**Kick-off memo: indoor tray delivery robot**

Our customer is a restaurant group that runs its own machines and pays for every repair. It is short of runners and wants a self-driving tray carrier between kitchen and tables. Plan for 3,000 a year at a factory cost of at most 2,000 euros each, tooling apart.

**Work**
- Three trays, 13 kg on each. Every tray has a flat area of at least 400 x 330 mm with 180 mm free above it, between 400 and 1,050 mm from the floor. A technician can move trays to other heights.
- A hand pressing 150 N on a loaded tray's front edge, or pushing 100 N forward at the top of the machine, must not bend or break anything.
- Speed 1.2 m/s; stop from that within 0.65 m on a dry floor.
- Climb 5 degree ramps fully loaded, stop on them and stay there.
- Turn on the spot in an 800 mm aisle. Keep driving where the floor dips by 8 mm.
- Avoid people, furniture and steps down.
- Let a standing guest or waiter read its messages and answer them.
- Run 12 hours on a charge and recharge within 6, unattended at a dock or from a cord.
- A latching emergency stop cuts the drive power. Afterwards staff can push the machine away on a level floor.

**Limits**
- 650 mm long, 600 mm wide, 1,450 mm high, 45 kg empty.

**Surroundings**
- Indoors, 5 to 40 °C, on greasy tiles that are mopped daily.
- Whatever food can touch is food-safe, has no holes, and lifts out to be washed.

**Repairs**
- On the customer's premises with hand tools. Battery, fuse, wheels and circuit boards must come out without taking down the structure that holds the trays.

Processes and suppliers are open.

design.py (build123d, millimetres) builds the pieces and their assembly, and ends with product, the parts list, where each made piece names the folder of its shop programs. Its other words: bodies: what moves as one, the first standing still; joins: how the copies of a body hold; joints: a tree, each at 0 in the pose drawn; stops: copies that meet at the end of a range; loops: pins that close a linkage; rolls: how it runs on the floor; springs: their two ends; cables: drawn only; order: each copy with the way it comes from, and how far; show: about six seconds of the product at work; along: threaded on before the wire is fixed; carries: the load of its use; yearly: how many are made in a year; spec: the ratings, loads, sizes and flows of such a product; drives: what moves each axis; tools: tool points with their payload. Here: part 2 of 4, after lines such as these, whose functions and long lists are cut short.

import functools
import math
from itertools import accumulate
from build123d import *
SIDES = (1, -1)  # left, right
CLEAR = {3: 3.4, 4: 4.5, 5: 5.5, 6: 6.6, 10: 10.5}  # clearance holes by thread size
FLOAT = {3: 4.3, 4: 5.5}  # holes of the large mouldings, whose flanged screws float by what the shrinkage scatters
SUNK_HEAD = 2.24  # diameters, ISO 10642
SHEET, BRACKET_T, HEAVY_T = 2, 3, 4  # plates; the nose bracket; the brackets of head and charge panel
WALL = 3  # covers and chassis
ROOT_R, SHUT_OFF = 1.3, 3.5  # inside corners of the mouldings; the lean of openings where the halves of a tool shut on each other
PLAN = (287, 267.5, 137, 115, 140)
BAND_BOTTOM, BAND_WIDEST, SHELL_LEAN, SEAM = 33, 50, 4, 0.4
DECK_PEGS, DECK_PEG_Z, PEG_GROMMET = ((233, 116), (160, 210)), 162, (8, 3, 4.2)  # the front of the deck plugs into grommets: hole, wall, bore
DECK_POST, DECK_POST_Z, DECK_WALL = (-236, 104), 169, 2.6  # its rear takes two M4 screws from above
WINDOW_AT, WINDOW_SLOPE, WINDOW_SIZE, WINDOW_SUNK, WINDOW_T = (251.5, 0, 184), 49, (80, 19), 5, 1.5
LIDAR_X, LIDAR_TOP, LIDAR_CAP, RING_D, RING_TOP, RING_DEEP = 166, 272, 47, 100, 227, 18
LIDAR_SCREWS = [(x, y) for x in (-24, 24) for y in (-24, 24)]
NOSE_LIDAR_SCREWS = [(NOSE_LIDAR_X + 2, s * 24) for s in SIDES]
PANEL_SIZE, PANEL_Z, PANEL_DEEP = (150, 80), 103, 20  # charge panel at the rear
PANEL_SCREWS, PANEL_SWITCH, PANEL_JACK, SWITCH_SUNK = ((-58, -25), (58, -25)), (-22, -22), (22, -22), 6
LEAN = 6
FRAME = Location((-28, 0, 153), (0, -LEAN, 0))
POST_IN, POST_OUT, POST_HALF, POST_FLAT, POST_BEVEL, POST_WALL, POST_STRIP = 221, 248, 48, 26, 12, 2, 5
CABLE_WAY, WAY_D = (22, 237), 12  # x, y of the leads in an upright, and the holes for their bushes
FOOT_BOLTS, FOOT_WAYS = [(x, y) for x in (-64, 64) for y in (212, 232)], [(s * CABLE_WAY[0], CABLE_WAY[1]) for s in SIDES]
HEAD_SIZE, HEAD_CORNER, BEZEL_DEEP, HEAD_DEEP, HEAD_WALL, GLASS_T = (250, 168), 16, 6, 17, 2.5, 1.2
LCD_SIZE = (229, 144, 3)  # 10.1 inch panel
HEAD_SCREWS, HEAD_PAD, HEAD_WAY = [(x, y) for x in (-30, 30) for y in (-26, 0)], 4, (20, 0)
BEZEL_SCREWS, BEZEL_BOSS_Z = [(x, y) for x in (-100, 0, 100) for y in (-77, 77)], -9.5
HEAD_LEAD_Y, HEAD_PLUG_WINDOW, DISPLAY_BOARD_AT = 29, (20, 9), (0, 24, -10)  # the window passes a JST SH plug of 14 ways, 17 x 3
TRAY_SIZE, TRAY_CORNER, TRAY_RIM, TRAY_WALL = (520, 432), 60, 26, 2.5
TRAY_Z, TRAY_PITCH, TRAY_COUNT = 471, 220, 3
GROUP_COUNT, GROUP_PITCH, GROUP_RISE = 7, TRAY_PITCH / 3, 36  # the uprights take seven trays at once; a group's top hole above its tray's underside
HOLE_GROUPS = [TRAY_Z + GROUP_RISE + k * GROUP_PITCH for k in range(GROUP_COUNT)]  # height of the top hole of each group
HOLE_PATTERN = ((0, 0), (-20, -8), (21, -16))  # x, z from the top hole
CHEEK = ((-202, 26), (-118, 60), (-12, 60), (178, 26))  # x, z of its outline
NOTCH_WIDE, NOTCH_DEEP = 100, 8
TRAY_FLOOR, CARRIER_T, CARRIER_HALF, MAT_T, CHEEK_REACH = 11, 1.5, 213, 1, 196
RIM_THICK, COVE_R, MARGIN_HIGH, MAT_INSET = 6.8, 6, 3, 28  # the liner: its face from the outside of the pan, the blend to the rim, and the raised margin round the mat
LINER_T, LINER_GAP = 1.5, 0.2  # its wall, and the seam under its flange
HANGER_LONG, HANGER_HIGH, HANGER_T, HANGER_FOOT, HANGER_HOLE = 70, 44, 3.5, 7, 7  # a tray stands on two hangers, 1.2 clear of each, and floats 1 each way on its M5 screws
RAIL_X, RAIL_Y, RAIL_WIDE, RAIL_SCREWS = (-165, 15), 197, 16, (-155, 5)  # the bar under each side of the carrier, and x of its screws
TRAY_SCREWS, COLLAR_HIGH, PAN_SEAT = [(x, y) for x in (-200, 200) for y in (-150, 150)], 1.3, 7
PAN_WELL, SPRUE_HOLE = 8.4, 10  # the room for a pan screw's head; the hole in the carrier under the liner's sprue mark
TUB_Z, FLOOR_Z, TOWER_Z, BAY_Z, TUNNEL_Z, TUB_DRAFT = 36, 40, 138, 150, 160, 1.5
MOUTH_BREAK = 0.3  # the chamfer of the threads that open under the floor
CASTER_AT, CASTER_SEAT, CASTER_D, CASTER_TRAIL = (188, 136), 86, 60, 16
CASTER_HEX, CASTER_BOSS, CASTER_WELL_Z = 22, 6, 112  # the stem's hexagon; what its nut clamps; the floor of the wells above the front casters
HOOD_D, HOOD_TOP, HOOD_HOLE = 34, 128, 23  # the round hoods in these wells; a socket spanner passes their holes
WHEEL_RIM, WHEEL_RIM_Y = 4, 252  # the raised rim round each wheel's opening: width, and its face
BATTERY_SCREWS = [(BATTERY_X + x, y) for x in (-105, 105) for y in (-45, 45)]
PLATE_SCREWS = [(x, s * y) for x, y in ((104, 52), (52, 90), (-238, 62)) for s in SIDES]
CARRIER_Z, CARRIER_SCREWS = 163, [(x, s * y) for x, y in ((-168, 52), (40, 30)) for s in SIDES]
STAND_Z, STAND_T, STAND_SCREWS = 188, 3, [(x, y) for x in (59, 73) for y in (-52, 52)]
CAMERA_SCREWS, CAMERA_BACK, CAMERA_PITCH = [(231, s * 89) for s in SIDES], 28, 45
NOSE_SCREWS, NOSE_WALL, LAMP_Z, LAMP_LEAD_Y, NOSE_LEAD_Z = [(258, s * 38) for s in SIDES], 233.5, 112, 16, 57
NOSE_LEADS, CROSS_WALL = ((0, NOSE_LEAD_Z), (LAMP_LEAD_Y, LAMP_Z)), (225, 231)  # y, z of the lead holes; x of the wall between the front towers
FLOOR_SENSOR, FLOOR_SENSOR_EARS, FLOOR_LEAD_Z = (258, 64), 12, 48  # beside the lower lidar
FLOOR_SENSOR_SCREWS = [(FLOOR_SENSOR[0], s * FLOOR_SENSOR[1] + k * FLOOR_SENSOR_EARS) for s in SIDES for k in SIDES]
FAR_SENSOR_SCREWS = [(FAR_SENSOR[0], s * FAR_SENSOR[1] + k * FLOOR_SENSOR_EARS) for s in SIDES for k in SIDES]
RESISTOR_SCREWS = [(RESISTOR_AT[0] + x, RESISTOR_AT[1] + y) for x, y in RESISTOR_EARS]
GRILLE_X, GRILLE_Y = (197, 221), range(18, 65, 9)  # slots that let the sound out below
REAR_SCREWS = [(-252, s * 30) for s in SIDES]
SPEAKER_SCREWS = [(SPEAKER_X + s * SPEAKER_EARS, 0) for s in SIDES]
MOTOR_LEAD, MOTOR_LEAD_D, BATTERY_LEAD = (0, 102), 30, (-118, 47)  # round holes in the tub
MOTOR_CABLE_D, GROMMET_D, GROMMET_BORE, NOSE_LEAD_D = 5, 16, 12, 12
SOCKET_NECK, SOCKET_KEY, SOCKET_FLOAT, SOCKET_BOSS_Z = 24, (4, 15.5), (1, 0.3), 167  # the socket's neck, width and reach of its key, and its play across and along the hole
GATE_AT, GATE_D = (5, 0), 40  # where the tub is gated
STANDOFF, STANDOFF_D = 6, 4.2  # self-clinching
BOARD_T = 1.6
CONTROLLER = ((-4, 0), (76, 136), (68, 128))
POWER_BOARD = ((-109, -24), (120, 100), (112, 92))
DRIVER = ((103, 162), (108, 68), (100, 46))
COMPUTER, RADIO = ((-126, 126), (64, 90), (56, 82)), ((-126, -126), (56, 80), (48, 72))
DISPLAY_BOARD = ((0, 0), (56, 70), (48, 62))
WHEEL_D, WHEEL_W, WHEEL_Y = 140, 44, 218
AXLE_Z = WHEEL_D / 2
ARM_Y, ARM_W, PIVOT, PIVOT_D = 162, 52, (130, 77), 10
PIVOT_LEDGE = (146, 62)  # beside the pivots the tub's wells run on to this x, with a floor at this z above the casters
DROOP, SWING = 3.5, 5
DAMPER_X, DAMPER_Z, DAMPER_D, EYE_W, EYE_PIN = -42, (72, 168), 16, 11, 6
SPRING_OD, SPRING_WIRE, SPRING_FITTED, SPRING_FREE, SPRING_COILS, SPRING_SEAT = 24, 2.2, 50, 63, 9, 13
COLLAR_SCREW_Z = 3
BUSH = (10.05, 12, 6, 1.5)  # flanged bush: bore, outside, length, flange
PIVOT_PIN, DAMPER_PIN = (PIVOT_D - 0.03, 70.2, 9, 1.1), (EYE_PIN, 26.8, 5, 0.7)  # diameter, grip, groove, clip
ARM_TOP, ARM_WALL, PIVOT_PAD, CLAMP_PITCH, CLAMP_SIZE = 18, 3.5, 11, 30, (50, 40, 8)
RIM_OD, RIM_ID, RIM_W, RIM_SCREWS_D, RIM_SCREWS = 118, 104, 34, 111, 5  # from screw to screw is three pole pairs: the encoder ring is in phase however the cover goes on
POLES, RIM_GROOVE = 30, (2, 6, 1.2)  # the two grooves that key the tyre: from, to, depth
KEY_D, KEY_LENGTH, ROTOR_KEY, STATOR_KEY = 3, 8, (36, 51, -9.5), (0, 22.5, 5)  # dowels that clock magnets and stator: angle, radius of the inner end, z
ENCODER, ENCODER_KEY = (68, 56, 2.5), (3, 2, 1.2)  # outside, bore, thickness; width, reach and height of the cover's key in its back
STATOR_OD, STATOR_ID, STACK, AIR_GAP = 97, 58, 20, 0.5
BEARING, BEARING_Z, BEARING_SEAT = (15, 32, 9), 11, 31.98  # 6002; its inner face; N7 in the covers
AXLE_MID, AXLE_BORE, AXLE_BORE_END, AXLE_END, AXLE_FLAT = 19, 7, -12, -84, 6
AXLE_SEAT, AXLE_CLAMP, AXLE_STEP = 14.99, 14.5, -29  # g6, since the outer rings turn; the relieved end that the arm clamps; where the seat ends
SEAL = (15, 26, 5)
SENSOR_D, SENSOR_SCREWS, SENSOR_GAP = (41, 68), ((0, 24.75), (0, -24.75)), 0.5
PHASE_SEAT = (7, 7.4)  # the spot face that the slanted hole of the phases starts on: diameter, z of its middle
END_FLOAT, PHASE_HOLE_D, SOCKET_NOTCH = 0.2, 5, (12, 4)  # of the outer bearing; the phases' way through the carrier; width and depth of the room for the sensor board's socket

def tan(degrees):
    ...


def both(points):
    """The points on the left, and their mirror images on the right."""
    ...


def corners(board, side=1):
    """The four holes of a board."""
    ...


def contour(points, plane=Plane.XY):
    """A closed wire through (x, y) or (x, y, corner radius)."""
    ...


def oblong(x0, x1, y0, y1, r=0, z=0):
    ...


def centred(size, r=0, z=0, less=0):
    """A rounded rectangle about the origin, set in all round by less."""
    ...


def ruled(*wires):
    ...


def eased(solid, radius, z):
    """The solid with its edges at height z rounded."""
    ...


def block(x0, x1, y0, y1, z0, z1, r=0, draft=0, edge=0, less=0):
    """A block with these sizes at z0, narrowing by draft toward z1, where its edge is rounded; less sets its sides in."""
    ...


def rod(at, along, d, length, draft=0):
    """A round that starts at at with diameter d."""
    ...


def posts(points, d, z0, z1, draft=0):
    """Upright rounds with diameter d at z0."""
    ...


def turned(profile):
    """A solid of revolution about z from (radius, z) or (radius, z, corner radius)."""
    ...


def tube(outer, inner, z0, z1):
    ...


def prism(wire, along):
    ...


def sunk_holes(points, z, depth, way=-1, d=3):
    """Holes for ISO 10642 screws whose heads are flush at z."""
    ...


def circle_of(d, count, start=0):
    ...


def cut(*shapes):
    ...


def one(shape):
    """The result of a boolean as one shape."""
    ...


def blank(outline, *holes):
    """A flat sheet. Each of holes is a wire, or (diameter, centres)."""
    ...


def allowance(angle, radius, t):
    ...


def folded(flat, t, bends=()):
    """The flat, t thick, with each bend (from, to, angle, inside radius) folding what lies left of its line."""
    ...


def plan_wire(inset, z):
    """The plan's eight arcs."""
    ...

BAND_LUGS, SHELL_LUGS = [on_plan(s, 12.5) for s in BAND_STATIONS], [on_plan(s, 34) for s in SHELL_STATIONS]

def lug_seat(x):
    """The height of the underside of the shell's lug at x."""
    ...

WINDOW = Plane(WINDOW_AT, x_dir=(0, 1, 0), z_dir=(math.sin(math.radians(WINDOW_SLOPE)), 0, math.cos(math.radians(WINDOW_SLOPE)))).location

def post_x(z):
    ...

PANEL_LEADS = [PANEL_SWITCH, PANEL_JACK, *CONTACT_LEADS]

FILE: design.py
def head_body(less=0):
    back = less - HEAD_DEEP
    rings = [centred(HEAD_SIZE, HEAD_CORNER, -BEZEL_DEEP + bool(less), 0.6 + less), centred(HEAD_SIZE, HEAD_CORNER, -BEZEL_DEEP - 3 + less * 0.4, 1 + less), centred(HEAD_SIZE, HEAD_CORNER, back, 9 + less * 0.4)]
    return ruled(*rings)


def display_board_screws():
    return [(DISPLAY_BOARD_AT[0] + x, DISPLAY_BOARD_AT[1] + y) for x, y in corners(DISPLAY_BOARD)]


def make_head_shell():
    floor = HEAD_WALL - HEAD_DEEP
    with BuildPart() as shell:
        add(head_body())
        cut(eased(head_body(HEAD_WALL), HEAD_WALL, floor))
        add(posts(display_board_screws(), 4.8, DISPLAY_BOARD_AT[2], floor - 1, -1))
        add([block(-108, 108, y - 0.7, y + 0.7, floor - 0.5, floor + 8, 0, 1) for y in (-42, 64)] + [block(x - 0.7, x + 0.7, -42, 64, floor - 0.5, floor + 7.8, 0, 1) for x in (-84, -44, 44, 84)])
        add(posts(HEAD_SCREWS, 9, HEAD_PAD - HEAD_DEEP, floor - 1, -2) + [one(post & head_body(1)) for post in posts(BEZEL_SCREWS, 7.8, BEZEL_BOSS_Z, -HEAD_DEEP, -1)])
        cut(*posts(BEZEL_SCREWS, 4.8, BEZEL_BOSS_Z - 2, -HEAD_DEEP, -1), *posts(BEZEL_SCREWS, 2.6, BEZEL_BOSS_Z, -HEAD_DEEP))
        cut(*posts(display_board_screws(), 1.8, DISPLAY_BOARD_AT[2], floor - 0.9), *posts(HEAD_SCREWS, CLEAR[4], HEAD_PAD - HEAD_DEEP, -HEAD_DEEP))
        cut(Pos(0, HEAD_LEAD_Y) * prism(centred(HEAD_PLUG_WINDOW, 2, -HEAD_DEEP), (0, 0, HEAD_WALL + 1)))  # the lead is plugged in through it
    return shell.part


def make_bezel():
    with BuildPart() as bezel:
        add(eased(ruled(centred(HEAD_SIZE, HEAD_CORNER, -BEZEL_DEEP), centred(HEAD_SIZE, HEAD_CORNER, 0, 0.3)), 1, 0))
        cut(ruled(centred(HEAD_SIZE, HEAD_CORNER, -GLASS_T, 2), centred(HEAD_SIZE, HEAD_CORNER, 0, 1.9)))  # seat of the glass
        cut(ruled(centred(HEAD_SIZE, HEAD_CORNER, -BEZEL_DEEP, 2.8), centred(HEAD_SIZE, HEAD_CORNER, -GLASS_T - 2.2, 2.9)))
        cut(ruled(centred(LCD_SIZE, 1, -BEZEL_DEEP, -0.8), centred(LCD_SIZE, 1, 0, -0.6)))
        add(posts(BEZEL_SCREWS, 4.6, BEZEL_BOSS_Z, -GLASS_T - 1, -1))
        cut(*posts(BEZEL_SCREWS, 1.75, BEZEL_BOSS_Z, -GLASS_T - 2.2, 0.5))
    return bezel.part


# ---------------------------------------------------------------- trays

TRAY_SIDE_DRAFT, TRAY_END_DRAFT = 0.6, 9


def dish(inset, floor, radius):
    """The shape of a tray, set in from its outside and carried up to above its cheeks; the ends lean out more than the sides."""
    def at(z):
        x = TRAY_SIZE[0] / 2 - inset + (z - TRAY_RIM) * tan(TRAY_END_DRAFT)
        y = TRAY_SIZE[1] / 2 - inset + (z - TRAY_RIM) * tan(TRAY_SIDE_DRAFT)
        return oblong(-x, x, -y, y, TRAY_CORNER - inset, z)
    return eased(ruled(at(floor), at(CHEEK[1][1] + 5 + inset)), radius, floor)


@functools.cache
def tray_body(less=0):
    return dish(less, less, 10 - less)


def tray_top(lower=0):
    """What lies above the rim and the cheeks."""
    (x0, z0), (x1, z1), (x2, z2), (x3, z3) = ((x, z - lower) for x, z in CHEEK)
    return prism(contour([(-300, z0), (x0, z0, 30), (x1, z1, 50), (x2, z2, 120), (x3, z3, 150), (300, z3), (300, 120), (-300, 120)], Plane.XZ.offset(-250)), (0, -500, 0))


def tray_notch(grow=0):
    half = NOTCH_WIDE / 2 + 0.5 + grow
    return block(TRAY_SIZE[0] / 2 - 20, TRAY_SIZE[0] / 2 + 12, -half, half, TRAY_RIM + 1, TRAY_RIM - NOTCH_DEEP - grow, 0, 14)


def tray_ribs():
    half_x, half_y = TRAY_SIZE[0] / 2, TRAY_SIZE[1] / 2
    across = [block(x - 0.8, x + 0.8, -half_y, half_y, 0, TRAY_FLOOR, 0, 1) for x in range(-175, 176, 70)]
    return across + [block(-half_x, half_x, y - 0.8, y + 0.8, 0, TRAY_FLOOR, 0, 1) for y in range(-180, 181, 72)]


def rail_windows():
    return [block(*RAIL_X, s * RAIL_Y - RAIL_WIDE / 2, s * RAIL_Y + RAIL_WIDE / 2, 0, TRAY_FLOOR + 1, 0, -1, less=-0.3) for s in SIDES]


def make_tray_pan():
    """The carrier's rails lie flush in the windows of its floor, so no plastic bears on the hangers."""
    with BuildPart() as pan:
        add(tray_body())
        cut(one(tray_body(TRAY_WALL).cut(*tray_ribs(), *posts(TRAY_SCREWS, PAN_WELL + 2 * TRAY_WALL, TRAY_FLOOR, 0, -2))))
        cut(tray_top(LINER_T + LINER_GAP), tray_notch(LINER_T + LINER_GAP))
        cut(*posts(TRAY_SCREWS, PAN_WELL, PAN_SEAT, -1, -2), *posts(TRAY_SCREWS, FLOAT[3], 0, TRAY_FLOOR), *posts(TRAY_SCREWS, FLOAT[3] + CARRIER_T + 0.2, TRAY_FLOOR - COLLAR_HIGH - 0.2, TRAY_FLOOR + 1, -3))
        cut(*rail_windows())
    return pan.part


def cheek_edge():
    """x, z and corner radius along the top of the carrier's cheek, from front to rear, under the liner's flange."""
    _, (x1, top), (x2, _), (x3, _) = CHEEK
    edge = [(CHEEK_REACH, TRAY_RIM - 0.5, 2), (x3 - 10, TRAY_RIM - 0.5, 60), (x2 - 2, top - 1.5, 100), (x1 + 2, top - 1.5, 40), (-CHEEK_REACH, TRAY_RIM + 1, 2)]
    return [(x, z - LINER_T - LINER_GAP, r) for x, z, r in edge]


RAIL_FIXINGS = both([(x, RAIL_Y) for x in RAIL_SCREWS])


def carrier_sheet():
    """The floor of a tray with its two cheek plates, which are its side beams; its underside is z = 0."""
    radius = 2
    setback, bend = radius + CARRIER_T, allowance(90, radius, CARRIER_T)
    line, end, side = CARRIER_HALF - setback + bend / 2, TRAY_SIZE[0] / 2 - 6, CARRIER_HALF - setback - 1.5
    up = lambda z: CARRIER_HALF - 2 * setback + bend + z - TRAY_FLOOR
    rear, front = -CHEEK_REACH, CHEEK_REACH
    left = [(end, side, 52), (front, side, 1), *((x, up(z), r) for x, z, r in cheek_edge()), (rear, side, 1), (-end, side, 52)]
    flat = blank(contour(left + [(x, -y, r) for x, y, r in left[::-1]]), (CLEAR[4], RAIL_FIXINGS), (SPRUE_HOLE, [(0, 0)]))
    return flat, CARRIER_T, [((rear, line), (front, line), 90, radius), ((front, -line), (rear, -line), 90, radius)]


def make_tray_carrier():
    with BuildPart() as carrier:
        add(folded(*carrier_sheet()))
        add(posts(TRAY_SCREWS, 3 + CARRIER_T, 0, -COLLAR_HIGH))  # drawn collars
        cut(*posts(TRAY_SCREWS, 3, -COLLAR_HIGH, CARRIER_T))
    return carrier.part


RAIL_PITCH = TRAY_PITCH / 2 * tan(LEAN)  # the frame leans back two pitches from tray to tray
HANGER_SEATS = [(s * 2 * RAIL_PITCH, RAIL_Y) for s in SIDES]


def rail_threads():
    """Size and x. The row of M5 lets a tray stand plumb over the others at the three usual heights, and within 4 at the rest."""
    return [(4, x) for x in RAIL_SCREWS] + [(5, post_x(HOLE_GROUPS[0]) + k * RAIL_PITCH) for k in range(-2 * TRAY_COUNT, 3)]


def make_tray_rail():
    with BuildPart() as rail:
        extrude(blank(oblong(*RAIL_X, -RAIL_WIDE / 2, RAIL_WIDE / 2)), TRAY_FLOOR, dir=(0, 0, 1))
        cut(*(rod((x, 0, 0), (0, 0, 1), d, TRAY_FLOOR) for d, x in rail_threads()))
    return rail.part


def hanger_profile():
    """y and z of the left one: a leg against the upright, and a foot whose top, z = 0, is the tray's seat."""
    toe, back = RAIL_Y - RAIL_WIDE / 2, POST_IN - HANGER_T
    return [(toe, -HANGER_FOOT, 2), (POST_IN, -HANGER_FOOT, 2), (POST_IN, HANGER_HIGH, 0.5), (back, HANGER_HIGH, 2), (back, 0, 4), (toe, 0, 0.5)]


HANGER_SCREWS = [(dx, GROUP_RISE + dz) for dx, dz in HOLE_PATTERN]  # x from the group's top hole, and z


def make_left_tray_hanger():
    """Its countersunk screws centre themselves, so it has no play to slip through."""
    with BuildPart() as hanger:
        extrude(Face(contour(hanger_profile(), Plane.YZ.offset(-HANGER_LONG / 2))), HANGER_LONG, dir=(1, 0, 0))
        cut(*(Plane.XZ.offset(HANGER_T - POST_IN).location * hole for hole in sunk_holes(HANGER_SCREWS, 0, HANGER_T, d=4)))
        cut(*posts(HANGER_SEATS, HANGER_HOLE, -HANGER_FOOT, 0))
    return hanger.part


def make_right_tray_hanger():
    with BuildPart() as hanger:
        add(make_left_tray_hanger().mirror(Plane.XZ))
    return hanger.part


MAT_Z = TRAY_FLOOR + CARRIER_T + LINER_T


def liner_room(lower=0):
    """What lies above the liner's face, lowered by lower: the dish, the mat's recess, the rim and the notch."""
    margin, inset = MAT_Z + MARGIN_HIGH - lower, MAT_INSET - 1 - lower * 0.4
    recess = ruled(*(centred(TRAY_SIZE, TRAY_CORNER, MAT_Z - lower + k, inset - k) for k in (0, MARGIN_HIGH + 1)))
    return one(dish(RIM_THICK - lower, margin, COVE_R + lower).fuse(recess, tray_top(lower), tray_notch(lower)))


def make_tray_liner():
    """One closed skin over floor, cheeks and rim. Its floor lies on the carrier, and the slopes of the cheeks place it."""
    with BuildPart() as liner:
        add(tray_body())
        add(liner_room(LINER_T), mode=Mode.INTERSECT)
        cut(liner_room())
    return liner.part


def mat_flat():
    return blank(centred(TRAY_SIZE, TRAY_CORNER, 0, MAT_INSET))


def make_tray_mat():
    with BuildPart() as mat:
        extrude(mat_flat(), MAT_T, dir=(0, 0, 1))
    return mat.part


# ---------------------------------------------------------------- chassis

def octagon(at, half_x, half_y, z0, z1, draft=TUB_DRAFT):
    def level(z):
        k = abs(z - z0) * tan(draft)
        x, y, c = half_x - k, half_y - k, half_y * 0.45
        return contour([(at[0] + i, at[1] + j, 2) for i, j in ((x, c - y), (x, y - c), (x - c, y), (c - x, y), (-x, y - c), (-x, c - y), (c - x, -y), (x - c, -y))], Plane.XY.offset(z))
    return ruled(level(z0), level(z1))


@functools.cache
def tub_body(less):
    """The tub as a solid, its surface set in by less: four corner towers, the battery tunnel, and on each side a wheel house and an arm tunnel."""
    def raised(x0, x1, y0, y1, top, r=9):
        return block(x0, x1, y0, y1, TUB_Z, top - less, r, TUB_DRAFT, 4.5 - less, less)

    def well(x0, x1, y0, y1, floor=FLOOR_Z, r=8, draft=TUB_DRAFT):
        z = TUB_Z - 1 if floor == FLOOR_Z and less == WALL else floor - less
        return eased(block(x0, x1, y0, y1, z, TOWER_Z + 5, r, -draft, less=-less), (1.5 + less) * (z > TUB_Z), z)

    inset = 20 + less
    towers = eased(ruled(plan_wire(inset, TUB_Z), plan_wire(inset + (TOWER_Z - less - TUB_Z) * tan(TUB_DRAFT), TOWER_Z - less)), 4.5 - less, TOWER_Z - less)
    wells = [well(246, 320, -260, 260), well(70, 310, -73, 73, r=10), well(-320, -230, -84, 84)]
    humps = [raised(-188, 88, -73, 73, TUNNEL_Z)]
    for s in SIDES:
        x, y = CASTER_AT
        wells += [well(10, 126, s * 50, s * 140), well(-158, 126, s * 188, s * 300), well(116, 222, s * 30, s * 178, CASTER_WELL_Z, 28)]
        wells += [well(100, PIVOT_LEDGE[0], s * y0, s * y1, PIVOT_LEDGE[1]) for y0, y1 in ((54, 146), (180, 290))]
        wells += [eased(posts([(-x, s * y)], 40 + 2 * less, CASTER_SEAT + WALL - less, TOWER_Z + 5, -2)[0], 1.5 + less, CASTER_SEAT + WALL - less)]
        house = one(block(-116, 50, s * 186, s * 249, TUB_Z, 180, 13, TUB_DRAFT, less=less) & FRAME * block(-300, 300, -300, 300, -200, -less))
        humps += [house, raised(-128, 78, s * 176, s * 247.5, TOWER_Z + 6), raised(-84, 30, s * 40, s * 203, BAY_Z), raised(-20, 162, s * (ARM_Y - 32), s * (ARM_Y + 32), BAY_Z + 1)]
        humps += [octagon((DAMPER_X, s * ARM_Y), 36 - less, 22 - less, BAY_Z - 8, BAY_Z + 8 - less)]
        humps += [block(50, 82, s * 42, s * 62, TUNNEL_Z - 8, STAND_Z - 2 * less, 6, 2, less=less)]
    for pocket in wells:
        towers = one(towers - pocket)
    for hump in humps:
        towers = one(towers + hump)
    return towers


def wheel_arches(grow=0):
    """The side openings, open downward."""
    r = WHEEL_D / 2 - 8 + grow
    return [prism(contour([(-r - 6, TUB_Z - 1), (r + 6, TUB_Z - 1), (r + 1, AXLE_Z + r, r - 3), (-r - 1, AXLE_Z + r, r - 3)], Plane.XZ.offset(-s * 236)), (0, s * 40, 0)) for s in SIDES]


def keyed(d, wide, reach, z0, z1, draft=0):
    """A round with a key toward +x."""
    return one(posts([(0, 0)], d, z0, z1, draft)[0] + block(0, reach, -wide / 2, wide / 2, z0, z1, 1, draft))


def socket_hole():
    """Cored with its keyway; the battery socket floats in it, and fits one way round only."""
    play = SOCKET_FLOAT[0]
    return Pos(*BATTERY_LEAD) * keyed(SOCKET_NECK + 2 * play, SOCKET_KEY[0] + 2 * play, SOCKET_KEY[1] + play, SOCKET_BOSS_Z, TUNNEL_Z - WALL - 1, -1.5)


def tub_openings():
    """Damper collars, lead holes, the speaker's grille, the floor sensors' windows, and the hollows of the casters' hoods and the deck posts."""
    x, y = FLOOR_SENSOR
    windows = [block(x - 8, x + 14, s * y - 6, s * y + 6, TUB_Z - 1, FLOOR_Z + 1, 2.5, 3) for s in SIDES]
    grille = [block(*GRILLE_X, s * y - 2.7, s * y + 2.7, TUB_Z - 1, FLOOR_Z + 1, 2.5, 3) for y in GRILLE_Y for s in SIDES]
    slots = [one(octagon((DAMPER_X, s * ARM_Y), 27, 10, BAY_Z, DAMPER_Z[1] + 12).cut(*(block(DAMPER_X - 8, DAMPER_X + 8, s * ARM_Y + k * 6, s * ARM_Y + k * 20, DAMPER_Z[1] + 13, DAMPER_Z[1] - 7, 2, 1.5) for k in SIDES))) for s in SIDES]
    hoods = posts(both([CASTER_AT]), HOOD_D - 2 * WALL + 1, CASTER_WELL_Z - WALL - 1, HOOD_TOP - WALL, 2) + posts(both([CASTER_AT]), HOOD_HOLE, HOOD_TOP + 1, HOOD_TOP - WALL - 1, -3)
    return [*slots, *grille, *windows, *hoods, *posts(both([MOTOR_LEAD]), MOTOR_LEAD_D, BAY_Z - WALL - 1, BAY_Z + 1, 3), socket_hole(),
            *posts([GATE_AT], GATE_D, TUNNEL_Z - WALL - 1, TUNNEL_Z + 70, 6), *posts(both(DECK_PEGS), 11.8, TOWER_Z - WALL - 1, DECK_PEG_Z - WALL, 1.5),
            *posts(both([DECK_POST]), 7.6, TOWER_Z - WALL - 1, DECK_POST_Z - 8, 2)]


FLOOR_SCREWS = both(BAND_LUGS) + NOSE_SCREWS + REAR_SCREWS + SPEAKER_SCREWS
REAR_CASTERS = both([(-CASTER_AT[0], CASTER_AT[1])])


def hexagon_trap(x, y, seat):
    """Two ribs beside a caster's seat, which hold the stem's hexagon while its nut is tightened."""
    return [block(x - 7, x + 7, y + s * (CASTER_HEX / 2 + 0.4), y + s * (CASTER_HEX / 2 + 3), seat - 2.5, seat + WALL, 0, -2) for s in SIDES]


def tub_threads():
    """Tapped holes: size, mouth, direction, length."""
    down, up = (0, 0, -1), (0, 0, 1)
    holes = [(6, tuple((FRAME * Pos(*p)).position), tuple(-Plane(FRAME).z_dir), 14) for p in both(FOOT_BOLTS)]
    holes += [(5, (*p, TUB_Z), up, 10) for p in PLATE_SCREWS]
    holes += [(d, (*p, BAND_BOTTOM), up, FLOOR_Z - BAND_BOTTOM) for d, points in ((4, FLOOR_SCREWS), (3, FLOOR_SENSOR_SCREWS + FAR_SENSOR_SCREWS)) for p in points]
    holes += [(4, (*p, lug_seat(p[0])), down, lug_seat(p[0]) - TOWER_Z + WALL) for p in both(SHELL_LUGS)]
    holes += [(4, (*p, z), down, 6) for points, z in ((CARRIER_SCREWS, CARRIER_Z), (STAND_SCREWS, STAND_Z), (CAMERA_SCREWS, TOWER_Z + 3)) for p in points]
    holes += [(4, (*p, DECK_POST_Z), down, 8) for p in both([DECK_POST])] + [(3, (*p, TOWER_Z), down, 7) for p in RESISTOR_SCREWS]
    holes += [(3, (*p, BAY_Z + 5), down, 7) for s in SIDES for p in corners(DRIVER, s)]
    holes += [(3, (*p, TOWER_Z + 4), down, 7) for p in corners(COMPUTER) + corners(RADIO)]
    return holes


def tub_bores():
    """Plain holes: diameter, mouth, direction, length."""
    holes = [(CLEAR[10], (*p, CASTER_SEAT + CASTER_BOSS), (0, 0, -1), CASTER_BOSS) for p in REAR_CASTERS]
    holes += [(PEG_GROMMET[0], (*p, DECK_PEG_Z), (0, 0, -1), WALL) for p in both(DECK_PEGS)]
    holes += [(4, (*p, FLOOR_Z), (0, 0, -1), FLOOR_Z - TUB_Z) for p in NOSE_LIDAR_SCREWS]  # clear of the screws' tips
    holes += [(NOSE_LEAD_D, (CROSS_WALL[1], *p), (-1, 0, 0), CROSS_WALL[1] - CROSS_WALL[0] + 2) for p in (*NOSE_LEADS, *((s * FLOOR_SENSOR[1], FLOOR_LEAD_Z) for s in SIDES))]
    holes += [(PIVOT_D, (PIVOT[0], s * (ARM_Y + 35), PIVOT[1]), (0, -s, 0), 70) for s in SIDES]
    return holes + [(EYE_PIN + 0.1, (DAMPER_X, s * (ARM_Y + 13), DAMPER_Z[1]), (0, -s, 0), 26.5) for s in SIDES]


def tub_ribs():
    rib = lambda x0, x1, y0, y1, tip: block(x0, x1, y0, y1, tip, TUNNEL_Z + 5, 0, -1)
    ribs = [rib(x - 1, x + 1, -75, 75, TUNNEL_Z - 9) for x in (-150, -84, -20, 30)]
    for s in SIDES:
        x, y = CASTER_AT
        ribs += [rib(-187, 28, s * 67.5, s * 69.5, 112), rib(-83, -81, s * 69, s * 188, 112), rib(22, 24, s * 69, s * 190, 118), rib(-82, 23, s * 125, s * 127, 128)]
        ribs += [rib(-x + 20, -82, s * y - 1, s * y + 1, 100), rib(-262, -x - 20, s * (y - 12) - 1, s * (y - 12) + 1, 104), rib(-x - 1, -x + 1, s * (y + 20), s * 236, 100), rib(-x - 1, -x + 1, s * 67.6, s * (y - 20), 100)]
        ribs += [rib(70, 72, s * (ARM_Y - 31), s * (ARM_Y + 31), 126), rib(x - 1, x + 1, s * 179, s * 236, 96)]
    return [*ribs, rib(-187, -185, -69, 69, 112), *(trap for p in REAR_CASTERS for trap in hexagon_trap(*p, CASTER_SEAT))]


def cored_leads(d, length):
    """Short cast holes where the threads of the foot bolts will be."""
    return [rod((FRAME * Pos(*p, -4)).position + (0, 0, 5), (0, 0, -1), d, length, 2) for p in both(FOOT_BOLTS)]

@functools.cache
def tub_casting():
    foot_bosses = [posts([tuple((FRAME * Pos(x, y, -6)).position)], 12.5, (FRAME * Pos(x, y, -12)).position.Z, 175, -2)[0] for x, y in both(FOOT_BOLTS)]
    with BuildPart() as tub:
        add(tub_body(0))
        add(eased(ruled(plan_wire(6.5, TUB_Z), plan_wire(6.8, FLOOR_Z)), 1, FLOOR_Z))  # bottom flange and the floors of the wells
        add(block(*CROSS_WALL, -78, 78, FLOOR_Z - 1, TOWER_Z - 5, 0, 1, 1))
        add([octagon((DAMPER_X, s * ARM_Y), 30.5, 13.3, BAY_Z + 6, DAMPER_Z[1] + 10) for s in SIDES])
        add([block(PIVOT[0] - 11, PIVOT[0] + 11, s * ARM_Y + k * 29, s * ARM_Y + k * 35.5, FLOOR_Z - 1, PIVOT[1] + 12, 2, TUB_DRAFT) for s in SIDES for k in SIDES])
        add(posts(REAR_CASTERS, 26, CASTER_SEAT + CASTER_BOSS, CASTER_SEAT + 1, -3))
        add(posts(both(DECK_PEGS), 15, DECK_PEG_Z, TOWER_Z - 2.5, -2) + posts(both([DECK_POST]), 11, DECK_POST_Z, TOWER_Z - 2, -2))
        add([rod((*p, lug_seat(p[0])), (0, 0, -1), 9, lug_seat(p[0]) - TOWER_Z + 2, -2) for p in both(SHELL_LUGS)])
        add(posts(PLATE_SCREWS, 10, FLOOR_Z + 6, FLOOR_Z - 1, -3) + posts(CARRIER_SCREWS, 9, CARRIER_Z, TUNNEL_Z - 2, -3) + posts(CAMERA_SCREWS, 9, TOWER_Z + 3, TOWER_Z - 2, -3))
        add(posts(corners(DRIVER) + corners(DRIVER, -1), 6.5, BAY_Z + 5, BAY_Z - 1, -3) + posts(corners(COMPUTER) + corners(RADIO), 6.5, TOWER_Z + 4, TOWER_Z - 2, -3))
        add(Pos(*BATTERY_LEAD) * keyed(32, 12, 19.5, SOCKET_BOSS_Z, TUNNEL_Z - 2, -3))
        add([eased(hood, 1.5, HOOD_TOP) for hood in posts(both([CASTER_AT]), HOOD_D, HOOD_TOP, CASTER_WELL_Z - 1, -2)])
        add([one(arch & block(-90, 90, s * 240, s * WHEEL_RIM_Y, TUB_Z + 1, TOWER_Z, 0, TUB_DRAFT)) for arch, s in zip(wheel_arches(WHEEL_RIM), SIDES)])
        cut(one(tub_body(WALL).cut(*tub_ribs(), *foot_bosses)))
        add(posts(FLOOR_SCREWS, 8.6, TUB_Z + 1, BAND_BOTTOM, 3) + posts(FLOOR_SENSOR_SCREWS + FAR_SENSOR_SCREWS, 7, TUB_Z + 1, BAND_BOTTOM, 3))  # bosses under the floor lengthen its threads
        add(posts(RESISTOR_SCREWS, 7, TOWER_Z - 2, TOWER_Z - 7, 3))
        cut(*wheel_arches(), *tub_openings())
        cut(*cored_leads(3.4, 11))
    return tub.part


def make_chassis_tub():
    with BuildPart() as tub:
        add(tub_casting())
        cut(*(rod(Vector(at) - Vector(way), way, d, length + 1) for d, at, way, length in tub_threads() + tub_bores()))
        cut(*(rod(at, way, d + 2 * MOUTH_BREAK, 2 * MOUTH_BREAK, 45) for d, at, way, _ in tub_threads() if at[2] == BAND_BOTTOM))
    return tub.part


def base_plate_flat():
    left = [(104, 8, 4), (116, 8, 3), (116, 64, 8), (70, 64, 6), (64, 100, 8), (38, 100, 8), (32, 72, 6), (-246, 72, 8)]
    return blank(contour(left + [(x, -y, r) for x, y, r in left[::-1]]), (CLEAR[5], PLATE_SCREWS + BATTERY_SCREWS))


def make_base_plate():
    with BuildPart() as plate:
        extrude(base_plate_flat(), SHEET, dir=(0, 0, 1))
    return plate.part


def board_carrier_flat():
    left = [(47, 72, 6), (-176, 72, 6)]
    return blank(contour(left + [(-176, -76, 6), (47, -76, 6)]), (CLEAR[4], CARRIER_SCREWS), (42, [BATTERY_LEAD]))


def make_board_carrier():
    with BuildPart() as carrier:
        extrude(board_carrier_flat(), SHEET, dir=(0, 0, 1))
        cut(*posts(corners(CONTROLLER) + corners(POWER_BOARD), STANDOFF_D, 0, SHEET))
    return carrier.part


def lidar_stand_flat():
    left = [(LIDAR_X + 36, 40, 6), (LIDAR_X - 20, 62, 10), (50, 62, 6)]
    return blank(contour(left + [(x, -y, r) for x, y, r in left[::-1]]), (CLEAR[4], STAND_SCREWS), (CLEAR[3], [(LIDAR_X + x, y) for x, y in LIDAR_SCREWS]), oblong(96, 120, -16, 16, 6))


def make_lidar_stand():
    with BuildPart() as stand:
        extrude(lidar_stand_flat(), STAND_T, dir=(0, 0, 1))
    return stand.part


def camera_frame_sheet():
    """A foot on the front towers, folded up and back to lie behind the depth camera."""
    angle, half, back = 180 - WINDOW_SLOPE, 62, (WINDOW * Pos(0, 0, -CAMERA_BACK)).position
    slope = (back.Z - TOWER_Z - 3) / math.sin(math.radians(WINDOW_SLOPE))
    corner, setback, bend = back.X + slope * math.cos(math.radians(WINDOW_SLOPE)), 2 * SHEET * tan(angle / 2), allowance(angle, SHEET, SHEET)
    line, middle = corner - setback + bend / 2, corner - 2 * setback + bend + slope
    left = [(middle + 20, half, 4), (line - bend / 2 - 1.5, half, 1), (line - bend / 2 - 1.5, 97, 3), (222, 97, 3)]
    flat = blank(contour(left + [(x, -y, r) for x, y, r in left[::-1]]), (CLEAR[4], CAMERA_SCREWS), (CLEAR[3], [(middle, s * CAMERA_PITCH / 2) for s in SIDES]), oblong(middle - 8, middle + 8, -12, 12, 3))
    return flat, SHEET, [((line, half), (line, -half), angle, SHEET)]


def make_camera_frame():
    with BuildPart() as frame:
        add(folded(*camera_frame_sheet()))
    return frame.part


def angle_sheet(t, x, way, foot, half, high, foot_holes, wall_holes):
    """An angle bracket whose foot runs from its wall's back at x, way (1 or -1) along x. Wall holes are (diameter, [(y, z)])."""
    bend = allowance(90, t, t)
    line, up = x + way * (2 * t - bend / 2), lambda z: x + way * (4 * t - bend - z)
    outline = oblong(*sorted((up(high), x + way * foot)), -half, half, 4)
    flat = blank(outline, *foot_holes, *((d, [(up(z), y) for y, z in points]) for d, points in wall_holes))
    return flat, t, [((line, -way * half), (line, way * half), 90, t)]


def nose_bracket_sheet():
    return angle_sheet(BRACKET_T, NOSE_WALL, 1, 39, 46, 92, [(CLEAR[4], NOSE_SCREWS)], [(NOSE_LEAD_D, [(y, z - FLOOR_Z) for y, z in NOSE_LEADS])])


def nose_bracket_threads():
    return [((*p, BRACKET_T), (0, 0, -1)) for p in NOSE_LIDAR_SCREWS] + [((NOSE_WALL + BRACKET_T, s * 35, LAMP_Z - FLOOR_Z), (-1, 0, 0)) for s in SIDES]


def make_nose_bracket():
    with BuildPart() as bracket:
        add(folded(*nose_bracket_sheet()))
        cut(*(rod(at, way, 3, BRACKET_T) for at, way in nose_bracket_threads()))
    return bracket.part


def panel_bracket_sheet():
    """The panel's rim bears on it all round, against the push of the dock."""
    wall = [(GROMMET_D, [(-x, PANEL_Z + z - FLOOR_Z) for x, z in PANEL_LEADS])]
    return angle_sheet(HEAVY_T, PANEL_DEEP - PLAN[0], 1, 22, PANEL_SIZE[0] / 2 + 1, PANEL_Z + PANEL_SIZE[1] / 2 + 1 - FLOOR_Z, [], wall)


def panel_bracket_threads():
    return [((PANEL_DEEP - PLAN[0], y, PANEL_Z + z - FLOOR_Z), (1, 0, 0)) for y, z in PANEL_SCREWS]


def make_panel_bracket():
    with BuildPart() as bracket:
        add(folded(*panel_bracket_sheet()))
        cut(*(rod(at, way, 3, HEAVY_T) for at, way in panel_bracket_threads()), *posts(REAR_SCREWS, CLEAR[4], 0, HEAVY_T))
    return bracket.part


# ---------------------------------------------------------------- circuit boards

def circuit_board(board, hole=3.2):
    with BuildPart() as bare:
        extrude(blank(centred(board[1], 2), (hole, corners(((0, 0), *board[1:])))), BOARD_T, dir=(0, 0, 1))
    return bare.part


def make_controller_board():
    return circuit_board(CONTROLLER)


def make_power_board():
    return circuit_board(POWER_BOARD)


def make_motor_driver():
    return circuit_board(DRIVER)


def make_display_board():
    return circuit_board(DISPLAY_BOARD, 2.4)


def make_sensor_board():
    with BuildPart() as bare:
        add(tube(SENSOR_D[1], SENSOR_D[0], 0, BOARD_T))
        cut(*posts(SENSOR_SCREWS, 3.2, 0, BOARD_T))
    return bare.part


# ---------------------------------------------------------------- suspension

ARM_AXLE = (-PIVOT[0], AXLE_Z - PIVOT[1])  # x and z from the pivot
ARM_EYE = (DAMPER_X - PIVOT[0], DAMPER_Z[0] - PIVOT[1])
ARM_UNDER = ARM_AXLE[1] - AXLE_FLAT + 0.3  # the clamp plate bears on the axle's flat, 0.3 clear of the arm
CLAMP_SCREWS = [(ARM_AXLE[0] + s * CLAMP_PITCH / 2, 0) for s in SIDES]


ARM_CASTER = (CASTER_AT[0] - PIVOT[0], CASTER_AT[1] - ARM_Y, CASTER_SEAT - PIVOT[1])  # the front caster's seat, on the left arm
NOSE_TOP = ARM_CASTER[2] + CASTER_BOSS


def arm_nose(top, draft, less=0):
    """The nose that swings inward to the front caster, set in by less."""
    def level(k, z):
        (x, y, _), root, half, tip = ARM_CASTER, 13 if less else 8, 24 - k, 21.5 - k
        return contour([(root + k - less, -half, 1), (25 + k / 2, -half, 8 + k), (x - 16 + k / 2, y - tip, 14 - k), (x + tip, y - tip, tip - 1), (x + tip, y + 12 - k / 2, tip - 1), (28 - k / 3, half, 10),
                        (root + k - less, half, 1)], Plane.XY.offset(z))
    low = ARM_UNDER - bool(less)
    return ruled(level(less, low), level(less + (top - low) * tan(draft), top))


def arm_rooms():
    """What the lower die forms: pockets, the fork for the damper, the axle's seat, and the hollow of the nose, whose edge rises clear of the caster."""
    (x, z), r, (cx, cy, cz) = ARM_AXLE, AXLE_CLAMP / 2, ARM_CASTER
    pocket = lambda x0, x1, half: block(x0, x1, -half, half, ARM_UNDER - 1, ARM_TOP - ARM_WALL, 3.4, 2, 1.5)
    clamp = pocket(x - 18, x + 18, 21.5).cut(*posts(CLAMP_SCREWS, 11.5, ARM_UNDER - 2, ARM_TOP, -1.5), block(x - 20, x + 20, -1.3, 1.3, ARM_UNDER - 2, ARM_TOP, 0, -1.5))
    flank = lambda s, at: (x + s * (r + 0.06 + (z - at) * tan(SHUT_OFF)), at)
    seat = prism(contour([flank(-1, ARM_UNDER - 1), flank(1, ARM_UNDER - 1), *((*flank(s, z + r), r - 0.05) for s in SIDES)], Plane.XZ.offset(-ARM_W)), (0, -2 * ARM_W, 0))
    seat = one(seat & block(x - 20, x + 20, -ARM_W / 2 - 0.4, ARM_W / 2 + 0.4, ARM_UNDER - 2, ARM_TOP, 0, SHUT_OFF))
    fork = block(ARM_EYE[0] - 20, ARM_EYE[0] + 20, -6.8, 6.8, ARM_UNDER - 1, 5, 2, SHUT_OFF)
    nose = arm_nose(NOSE_TOP - ARM_WALL, 2, ARM_WALL).cut(*posts([(cx, cy)], CASTER_HEX + 3, cz, NOSE_TOP, -3), *hexagon_trap(cx, cy, cz))
    ramp = prism(contour([(18, ARM_UNDER - 1), (18, ARM_UNDER), (cx + 70, cz - 6), (cx + 70, ARM_UNDER - 1)], Plane.XZ.offset(-100)), (0, -200, 0))
    return [pocket(-10, 10, 20), *(pocket(front - 30, front, 21.5) for front in (-13, -46, -79)), *clamp.solids(), seat, fork, one(nose), ramp, *posts(CLAMP_SCREWS, 4.4, ARM_UNDER, ARM_UNDER + 14, 2.5)]


def make_left_swing_arm(machined=True):
    """The origin is the middle of the pivot."""
    with BuildPart() as arm:
        add(block(ARM_AXLE[0] - 22, 14, -25.3, 25.3, ARM_UNDER, ARM_TOP, 5, 1.5, 2))
        add(block(-13, 13, -ARM_W / 2 - 1.2, ARM_W / 2 + 1.2, ARM_UNDER, PIVOT_PAD, 2, 1.5))
        add(block(ARM_EYE[0] - 9, ARM_AXLE[0] - 18, -12.9, 12.9, ARM_UNDER, ARM_EYE[1] + 8, 3, 1.5, 1.5))
        add(arm_nose(NOSE_TOP, 1.5))
        cut(*arm_rooms())
        cut(*posts(CLAMP_SCREWS, 8.4, ARM_TOP + 1, 6, 3), *posts([ARM_CASTER], CLEAR[10] - 0.8, NOSE_TOP + 1, ARM_CASTER[2] - 1, 3))  # the upper die cores the bosses
        if machined:
            cut(*(block(-20, 20, s * ARM_W / 2, s * 40, -20, 20) for s in SIDES), *posts([ARM_CASTER], CLEAR[10], NOSE_TOP, ARM_CASTER[2]))
            cut(rod((0, -30, 0), (0, 1, 0), BUSH[1], 60), rod((ARM_EYE[0], -15, ARM_EYE[1]), (0, 1, 0), EYE_PIN + 0.1, 30), *posts(CLAMP_SCREWS, 6, ARM_UNDER, ARM_UNDER + 14))
    return arm.part


def make_right_swing_arm(machined=True):
    with BuildPart() as arm:
        add(make_left_swing_arm(machined).mirror(Plane.XZ))
    return arm.part


CLAMP_HOLES = [(s * CLAMP_PITCH / 2, 0) for s in SIDES]


def make_clamp_plate():
    """Bright flat bar; its screws are tightened to 6 N m."""
    with BuildPart() as plate:
        extrude(blank(centred(CLAMP_SIZE), (CLEAR[6], CLAMP_HOLES)), CLAMP_SIZE[2], dir=(0, 0, 1))
    return plate.part


def pin_profile(d, grip, groove, clip):
    """A headed pin with a groove for a DIN 6799 clip, from its tip to its head; z = 0 is under the head."""
    r, tip, head = d / 2, -grip - clip - 2.55, round(d / 3)
    return [(0, tip), (r - 0.6, tip), (r, tip + 0.6), (r, tip + 2.5), (groove / 2, tip + 2.5), (groove / 2, -grip), (r, -grip), (r, 0), (r + 2, 0), (r + 2, head - 0.4), (r + 1.6, head), (0, head)]


def make_pivot_pin():
    with BuildPart() as pin:
        add(turned(pin_profile(*PIVOT_PIN)))
    return pin.part


def make_damper_pin():
    with BuildPart() as pin:
        add(turned(pin_profile(*DAMPER_PIN)))
    return pin.part


def make_spring():
    """The room that its coils take"""
    with BuildPart() as spring:
        add(tube(SPRING_OD, SPRING_OD - 2 * SPRING_WIRE, 0, SPRING_FITTED))
    return spring.part


def collar_profile():
    r = DAMPER_D / 2
    return [(r, -3), (8.9, -3), (9.3, -2.6), (9.3, 0), (12.5, 0), (13, 0.5), (13, 5.5), (12.5, 6), (r, 6)]


def make_spring_collar():
    """Screwed down the damper, M16 x 1, to set the preload before the strut goes in; a set screw locks it."""
    with BuildPart() as collar:
        add(turned(collar_profile()))
        cut(rod((7, 0, COLLAR_SCREW_Z), (1, 0, 0), 3, 7))
    return collar.part


def damper_travel(swing):
    """How much longer the damper is than drawn when the arm has turned by swing about y."""
    a = math.radians(swing)
    x, z = ARM_EYE[0] * math.cos(a) + ARM_EYE[1] * math.sin(a), ARM_EYE[1] * math.cos(a) - ARM_EYE[0] * math.sin(a)
    return math.dist((x + PIVOT[0], z + PIVOT[1]), (DAMPER_X, DAMPER_Z[1])) - DAMPER_LENGTH


DAMPER_LENGTH, DAMPER_END, PISTON_Z = DAMPER_Z[1] - DAMPER_Z[0], -56, -36  # from the upper eye


def damper_eye(z):
    return one(rod((0, -EYE_W / 2, z), (0, 1, 0), 11, EYE_W) & rod((0, 0, z - 6), (0, 0, 1), DAMPER_D - 1.4, 12))


def make_damper_body():
    floor = PISTON_Z - damper_travel(-DROOP)
    with BuildPart() as body:
        add(turned([(0, -4), (4, -4), (4, -9), (7, -9), (8, -10), (8, DAMPER_END), (3.05, DAMPER_END), (3.05, floor), (6, floor), (6, -14), (0, -14)]))
        add(damper_eye(0))
        cut(rod((0, -8, 0), (0, 1, 0), EYE_PIN + 0.05, 16))
    return body.part


def make_damper_rod():
    seat = SPRING_SEAT - DAMPER_LENGTH
    with BuildPart() as piston:
        add(turned([(0, PISTON_Z + 6), (5.95, PISTON_Z + 6), (5.95, PISTON_Z), (3, PISTON_Z), (3, seat + 2), (9.3, seat + 2), (9.3, seat), (12.5, seat), (12.5, seat - 2.5), (4, seat - 2.5), (4, 4 - DAMPER_LENGTH), (0, 4 - DAMPER_LENGTH)]))
        add(damper_eye(-DAMPER_LENGTH))
        cut(rod((0, -8, -DAMPER_LENGTH), (0, 1, 0), EYE_PIN + 0.05, 16))
    return piston.part


def make_bump_rubber():
    top, seat = DAMPER_END + damper_travel(SWING), SPRING_SEAT - DAMPER_LENGTH + 2
    with BuildPart() as bump:
        add(turned([(3, seat), (7.5, seat), (6, top), (3, top)]))
    return bump.part


def make_pivot_bush():
    bore, outside, length, flange = BUSH
    with BuildPart() as bush:
        add(turned([(bore / 2, -length), (outside / 2 - 0.4, -length), (outside / 2, 0.6 - length), (outside / 2, 0), (9, 0), (9, flange), (bore / 2, flange)]))
    return bush.part


# ---------------------------------------------------------------- hub motor

def axle_profile():
    """From the inner end outward: clamp; lead-in; seat of seal and bearing; shoulder; collar; knurled seat of the stator carrier, 0.04 tight; bearing seat. Both inner rings slide on."""
    clamp, seat, mid, shoulder, top = AXLE_CLAMP / 2, AXLE_SEAT / 2, AXLE_MID / 2, BEARING_Z - END_FLOAT, BEARING_Z + BEARING[2] + 0.5
    return [(clamp - 0.8, AXLE_END), (clamp, AXLE_END + 0.8), (clamp, AXLE_STEP - 1.5), (seat, AXLE_STEP), (seat, -BEARING_Z), (mid, -BEARING_Z), (mid, 0), (11, 0), (11, 2), (mid + 0.02, 2),
            (mid + 0.02, shoulder - 0.5), (mid - 0.5, shoulder), (seat, shoulder), (seat, top - 0.5), (seat - 0.5, top)]


def key_place(key):
    """The inner end of a clocking dowel; z points away from the axle."""
    angle, radius, z = key
    return Rot(0, 0, angle) * Plane((radius, 0, z), z_dir=(1, 0, 0)).location


LEAD_HOLE = ((0, 0, -14), (-1, 0, 1), 6)  # where the lead leaves the axle's bore: on the axis, direction, diameter
FLAT_Z, FLAT_LENGTH = ARM_Y - WHEEL_Y, CLAMP_SIZE[1] + 0.2


def make_axle():
    profile = axle_profile()
    bore = [(0, AXLE_BORE_END + AXLE_BORE / 2 / tan(70)), (AXLE_BORE / 2, AXLE_BORE_END), (AXLE_BORE / 2, AXLE_END + 0.44), (AXLE_BORE / 2 + 0.25, AXLE_END)]
    with BuildPart() as axle:
        add(turned([*profile, (0, profile[-1][1]), *bore]))
        cut(block(AXLE_FLAT, 10, -10, 10, FLAT_Z - FLAT_LENGTH / 2, FLAT_Z + FLAT_LENGTH / 2), rod(*LEAD_HOLE, 24))
    return axle.part


def carrier_profile():
    r, half = STATOR_ID / 2 - 0.02, STACK / 2  # 0.04 of play for the adhesive
    return [(AXLE_MID / 2, half), (AXLE_MID / 2, 2.5), (AXLE_MID / 2 + 0.5, 2), (20.5, 2), (20.5, -half), (r - 0.5, -half), (r, 0.5 - half), (r, half - 2), (r + 1.5, half - 2), (r + 1.5, half)]


def on_lead_line(z):
    """The point at height z in line with the axle's lead hole."""
    return LEAD_HOLE[0][2] - z, 0, z


def make_stator_carrier():
    """Pressed on in a jig that takes the axle's flat and this notch, so that the slanted holes are in line."""
    wide, deep = SOCKET_NOTCH
    with BuildPart() as carrier:
        add(turned(carrier_profile()))
        cut(*posts(SENSOR_SCREWS, 3, -STACK / 2, 7 - STACK / 2), key_place(STATOR_KEY) * rod((0, 0, -2), (0, 0, 1), KEY_D, KEY_LENGTH + 1))
        cut(rod(on_lead_line(PHASE_SEAT[1]), LEAD_HOLE[1], PHASE_SEAT[0], STACK / 2))
        cut(rod(on_lead_line(-1), LEAD_HOLE[1], PHASE_HOLE_D, STACK), block(-STATOR_ID, 0, -wide / 2, wide / 2, -STACK / 2, deep - STACK / 2))
    return carrier.part


def make_stator():
    """27 slots; the windings stand out on both sides."""
    half, r = STACK / 2, STATOR_OD / 2
    with BuildPart() as stator:
        add(turned([(STATOR_ID / 2, -half), (35, -half), (35, -half - 4, 2), (46, -half - 4, 2), (46, -half), (r, -half), (r, half), (46, half), (46, half + 4, 2), (35, half + 4, 2), (35, half), (31, half), (31, half - 2), (STATOR_ID / 2, half - 2)]))
        cut(*(Rot(0, 0, k * 360 / 27) * block(46.5, 50, -1.1, 1.1, -half - 1, half + 1) for k in range(27)))
        cut(Rot(0, 0, STATOR_KEY[0]) * block(STATOR_KEY[1], STATOR_KEY[1] + KEY_LENGTH + 0.3, -KEY_D / 2 - 0.02, KEY_D / 2 + 0.02, -half, half))  # keyway
    return stator.part


def make_magnet_ring():
    """A notch between two poles seats on the rim's dowel."""
    angle, radius, z = ROTOR_KEY
    with BuildPart() as magnets:
        add(tube(RIM_ID - 0.1, STATOR_OD + 2 * AIR_GAP, -STACK / 2 - 1, STACK / 2 + 1))
        cut(*(Rot(0, 0, k * 360 / POLES) * block(48, 51, -0.4, 0.4, -STACK, STACK) for k in range(POLES)))
        cut(Rot(0, 0, angle) * block(radius - 3, radius + 3, -KEY_D / 2 - 0.02, KEY_D / 2 + 0.02, -STACK, z + KEY_D / 2))
    return magnets.part


def tyre_seat():
    """The outside of the rim, from its outer face to its inner."""
    b, z, (z0, z1, deep) = RIM_OD / 2, RIM_W / 2, RIM_GROOVE
    half = [(b - 0.5, z), (b, z - 0.5), (b, z1), (b - deep, z1), (b - deep, z0), (b, z0)]
    return half + [(r, -z) for r, z in half[::-1]]


def make_rim():
    """The back iron of the rotor."""
    a, z = RIM_ID / 2, RIM_W / 2
    with BuildPart() as rim:
        add(turned([(a, z - 0.8), (a + 0.4, z), *tyre_seat(), (a + 0.4, -z), (a, 0.8 - z)]))
        cut(*(hole for s in SIDES for hole in posts(COVER_SCREWS, 3, s * z, s * (z - 7))), key_place(ROTOR_KEY) * rod((0, 0, 0), (0, 0, 1), KEY_D, KEY_LENGTH + 1))
    return rim.part


def make_tyre():
    """Oil-resistant rubber, vulcanised onto the rim and into its grooves."""
    r, bore, half, z = WHEEL_D / 2, RIM_OD / 2, WHEEL_W / 2, RIM_W / 2
    with BuildPart() as tyre:
        add(turned([(bore, -z), (bore, -half), (r - 2, -half, 6), (r, -9, 60), (r, 9, 60), (r - 2, half, 6), (bore, half), (bore, z), *tyre_seat()]))
    return tyre.part


COVER_SCREWS = circle_of(RIM_SCREWS_D, RIM_SCREWS)
COVER_FACE, SPIGOT_Z, SPIGOT_R, GROOVE = RIM_W / 2 + 3, 12, RIM_ID / 2 - 0.025, (101.6 / 2, 13.2, 15.2)  # O-ring groove: radius, from, to


def cover_top(sealed):
    return BEARING_Z + BEARING[2] + (SEAL[2] + 3 if sealed else 4)


def motor_cover(sealed, machined):
    """A cover with its spigot and bearing boss toward -z; the sealed one lets the axle through."""
    seat, floor, flange = BEARING_SEAT / 2, BEARING_Z + BEARING[2], RIM_W / 2
    top = cover_top(sealed)
    if machined:
        r, z0, z1 = GROOVE
        spigot = [(SPIGOT_R - 0.5, SPIGOT_Z), (SPIGOT_R, SPIGOT_Z + 0.5), (SPIGOT_R, z0), (r, z0), (r, z1), (SPIGOT_R, z1), (SPIGOT_R, flange), (RIM_OD / 2 - 0.2, flange)]
        bore = [(SEAL[1] / 2 + 0.5, top), (SEAL[1] / 2, top - 0.5), (SEAL[1] / 2, floor)] if sealed else [(0, top), (0, floor + 1.2), (12.7, floor + 1.2), (12.8, floor)]
        bore += [(seat, floor), (seat, BEARING_Z + 0.5), (seat + 0.5, BEARING_Z)]
    else:
        spigot = [(SPIGOT_R + 0.4, SPIGOT_Z), (SPIGOT_R + 0.6, flange - 0.5), (RIM_OD / 2 - 0.2, flange - 0.5)]
        bore = [(SEAL[1] / 2 + 0.5, top), (SEAL[1] / 2 - 0.75, top - 1.25), (SEAL[1] / 2 - 0.35, floor - 0.5)] if sealed else [(0, top), (0, floor + 1.2), (12.7, floor + 1.2), (12.83, floor - 0.5)]
        bore += [(seat - 0.75, floor - 0.5), (seat - 0.35, BEARING_Z)]
    pilot, (wide, reach, high) = ENCODER[1] / 2 - 0.03, ENCODER_KEY  # the encoder ring is centred on a rib and clocked by a key
    rib = [(pilot - 2.4, flange), (pilot - 2.2, flange - 1.5), (pilot - 0.15, flange - 1.5), (pilot, flange)] * sealed
    inside = [(19, BEARING_Z), (19.4, flange, 1), *rib, (48, flange, 1), (48.3, SPIGOT_Z)]
    outside = [(RIM_OD / 2 - 0.2, flange), (RIM_OD / 2 - 0.35, COVER_FACE)][machined:]
    outside += [(18.5, COVER_FACE, 1), (17.5, top, 1)] if sealed else [(43, COVER_FACE, 1), (41.5, COVER_FACE + 1.5, 1), (26, COVER_FACE + 1.5, 1), (23.5, top, 1)]
    with BuildPart() as cover:
        add(turned([*bore, *inside, *spigot, *outside]))
        if sealed:
            add(block(pilot - 1, pilot + reach, -wide / 2, wide / 2, flange, flange - high, 0, 5))
        if machined:
            cut(*posts(COVER_SCREWS, CLEAR[3], flange, COVER_FACE))
    return cover.part


def make_outer_cover(machined=True):
    return motor_cover(False, machined)


def make_inner_cover(machined=True):
    return motor_cover(True, machined)


# ---------------------------------------------------------------- bought parts

def simple(*solids, less=()):
    with BuildPart() as part:
        add(list(solids))
        if less:
            cut(*less)
    return part.part


def hexagon(across, z0, z1):
    return prism(contour(circle_of(across / math.cos(math.pi / 6), 6), Plane.XY.offset(z0)), (0, 0, z1 - z0))


def shank(d, length, top=0):
    return [(0, -length), (d * 0.39, -length), (d / 2, d * 0.11 - length), (d / 2, top)]


def make_cap_screw(d, length):
    """ISO 4762"""
    r = {3: 2.75, 6: 5}[d]
    return simple(turned([*shank(d, length), (r, 0), (r, d * 0.9), (r * 0.9, d), (0, d)]), less=[hexagon(d * 5 / 6, d * 0.45, d)])


def make_button_screw(d, length):
    """ISO 7380"""
    r, high, key = {3: (2.85, 1.65, 2), 4: (3.8, 2.2, 2.5), 5: (4.75, 2.75, 3), 6: (5.25, 3.3, 4)}[d]
    return simple(turned([*shank(d, length), (r, 0), (r, high * 0.15), (r * 0.9, high * 0.4), (r * 0.46, high), (0, high)]), less=[hexagon(key, high * 0.35, high)])


def make_flange_screw(d, length):
    """ISO 7380-2"""
    r, flange, high, key = {3: (3.45, 0.7, 1.65, 2), 4: (4.7, 0.8, 2.2, 2.5), 5: (5.9, 1, 2.75, 3)}[d]
    return simple(turned([*shank(d, length), (r, 0), (r, flange), (r * 0.75, flange), (r * 0.4, high), (0, high)]), less=[hexagon(key, high * 0.35, high)])


def make_sunk_screw(d, length):
    """ISO 10642"""
    key, deep = {3: (2, 1.1), 4: (2.5, 1.5)}[d]
    return simple(turned([*shank(d, length, -0.62 * d), (SUNK_HEAD * d / 2, 0), (0, 0)]), less=[hexagon(key, -deep, 0)])


def make_tapping_screw(d, length):
    r, high = d * 0.95, d * 0.83
    return simple(turned([(0, -length), (d * 0.1, -length), (d / 2, d * 0.8 - length), (d / 2, 0), (r, 0), (r, high * 0.55), (r * 0.68, high), (0, high)]))


def make_set_screw():
    """ISO 4026, M3 x 5"""
    return simple(turned([*shank(3, 5), (0, 0)]), less=[hexagon(1.5, -1.5, 0)])


def make_nut(d, across, high):
    return simple(hexagon(across, 0, high), less=posts([(0, 0)], d, 0, high))


def make_lock_nut():
    """ISO 7040, M10"""
    return simple(hexagon(16, 0, 8.4), rod((0, 0, 8.4), (0, 0, 1), 15, 3, 20), less=posts([(0, 0)], 10, 0, 12))


def make_clip(groove, outside, t):
    """DIN 6799, open toward +x"""
    return simple(tube(outside, groove, 0, t), less=[block(0, outside, -groove * 0.41, groove * 0.41, 0, t)])


def make_dowel(d, length):
    """ISO 2338"""
    r, edge = d / 2, d / 10
    return simple(turned([(0, 0), (r - edge, 0), (r, edge), (r, length - edge), (r - edge, length), (0, length)]))


def make_stud():
    """Self-clinching, M3 x 12; its head is flush at z = 0."""
    return simple(turned([(0, 0), (1.5, 0), (1.5, 11.64), (1.15, 12), (0, 12)]))


def make_insert():
    """Heat-set, M3 x 6"""
    return simple(tube(4, 3, -6, 0))


def make_standoff():
    return simple(tube(STANDOFF_D, 3, 0, SHEET + STANDOFF))


def make_cable_bush():
    """Its flange lies on z = 0; it is slit, and its barb catches behind a wall of up to 6."""
    r = WAY_D / 2 - 0.05
    return simple(turned([(r - 1, -8), (r - 0.4, -8), (r + 0.45, -6.1), (r, -6.1), (r, 0), (r + 1.2, 0), (r + 1.2, 1), (r - 1, 1, 0.6)]))


def make_grommet(hole, wall, bore):
    """For a wall from z = 0 downward."""
    r, lip = hole / 2 - 0.2, min(1.2, hole / 10)
    return simple(turned([(bore / 2, 2, 0.6), (r + 3, 2, 1), (r + 3, 0), (r, 0), (r, -wall), (r + lip, -wall), (r, -wall - 2), (bore / 2, -wall - 2, 0.6)]))
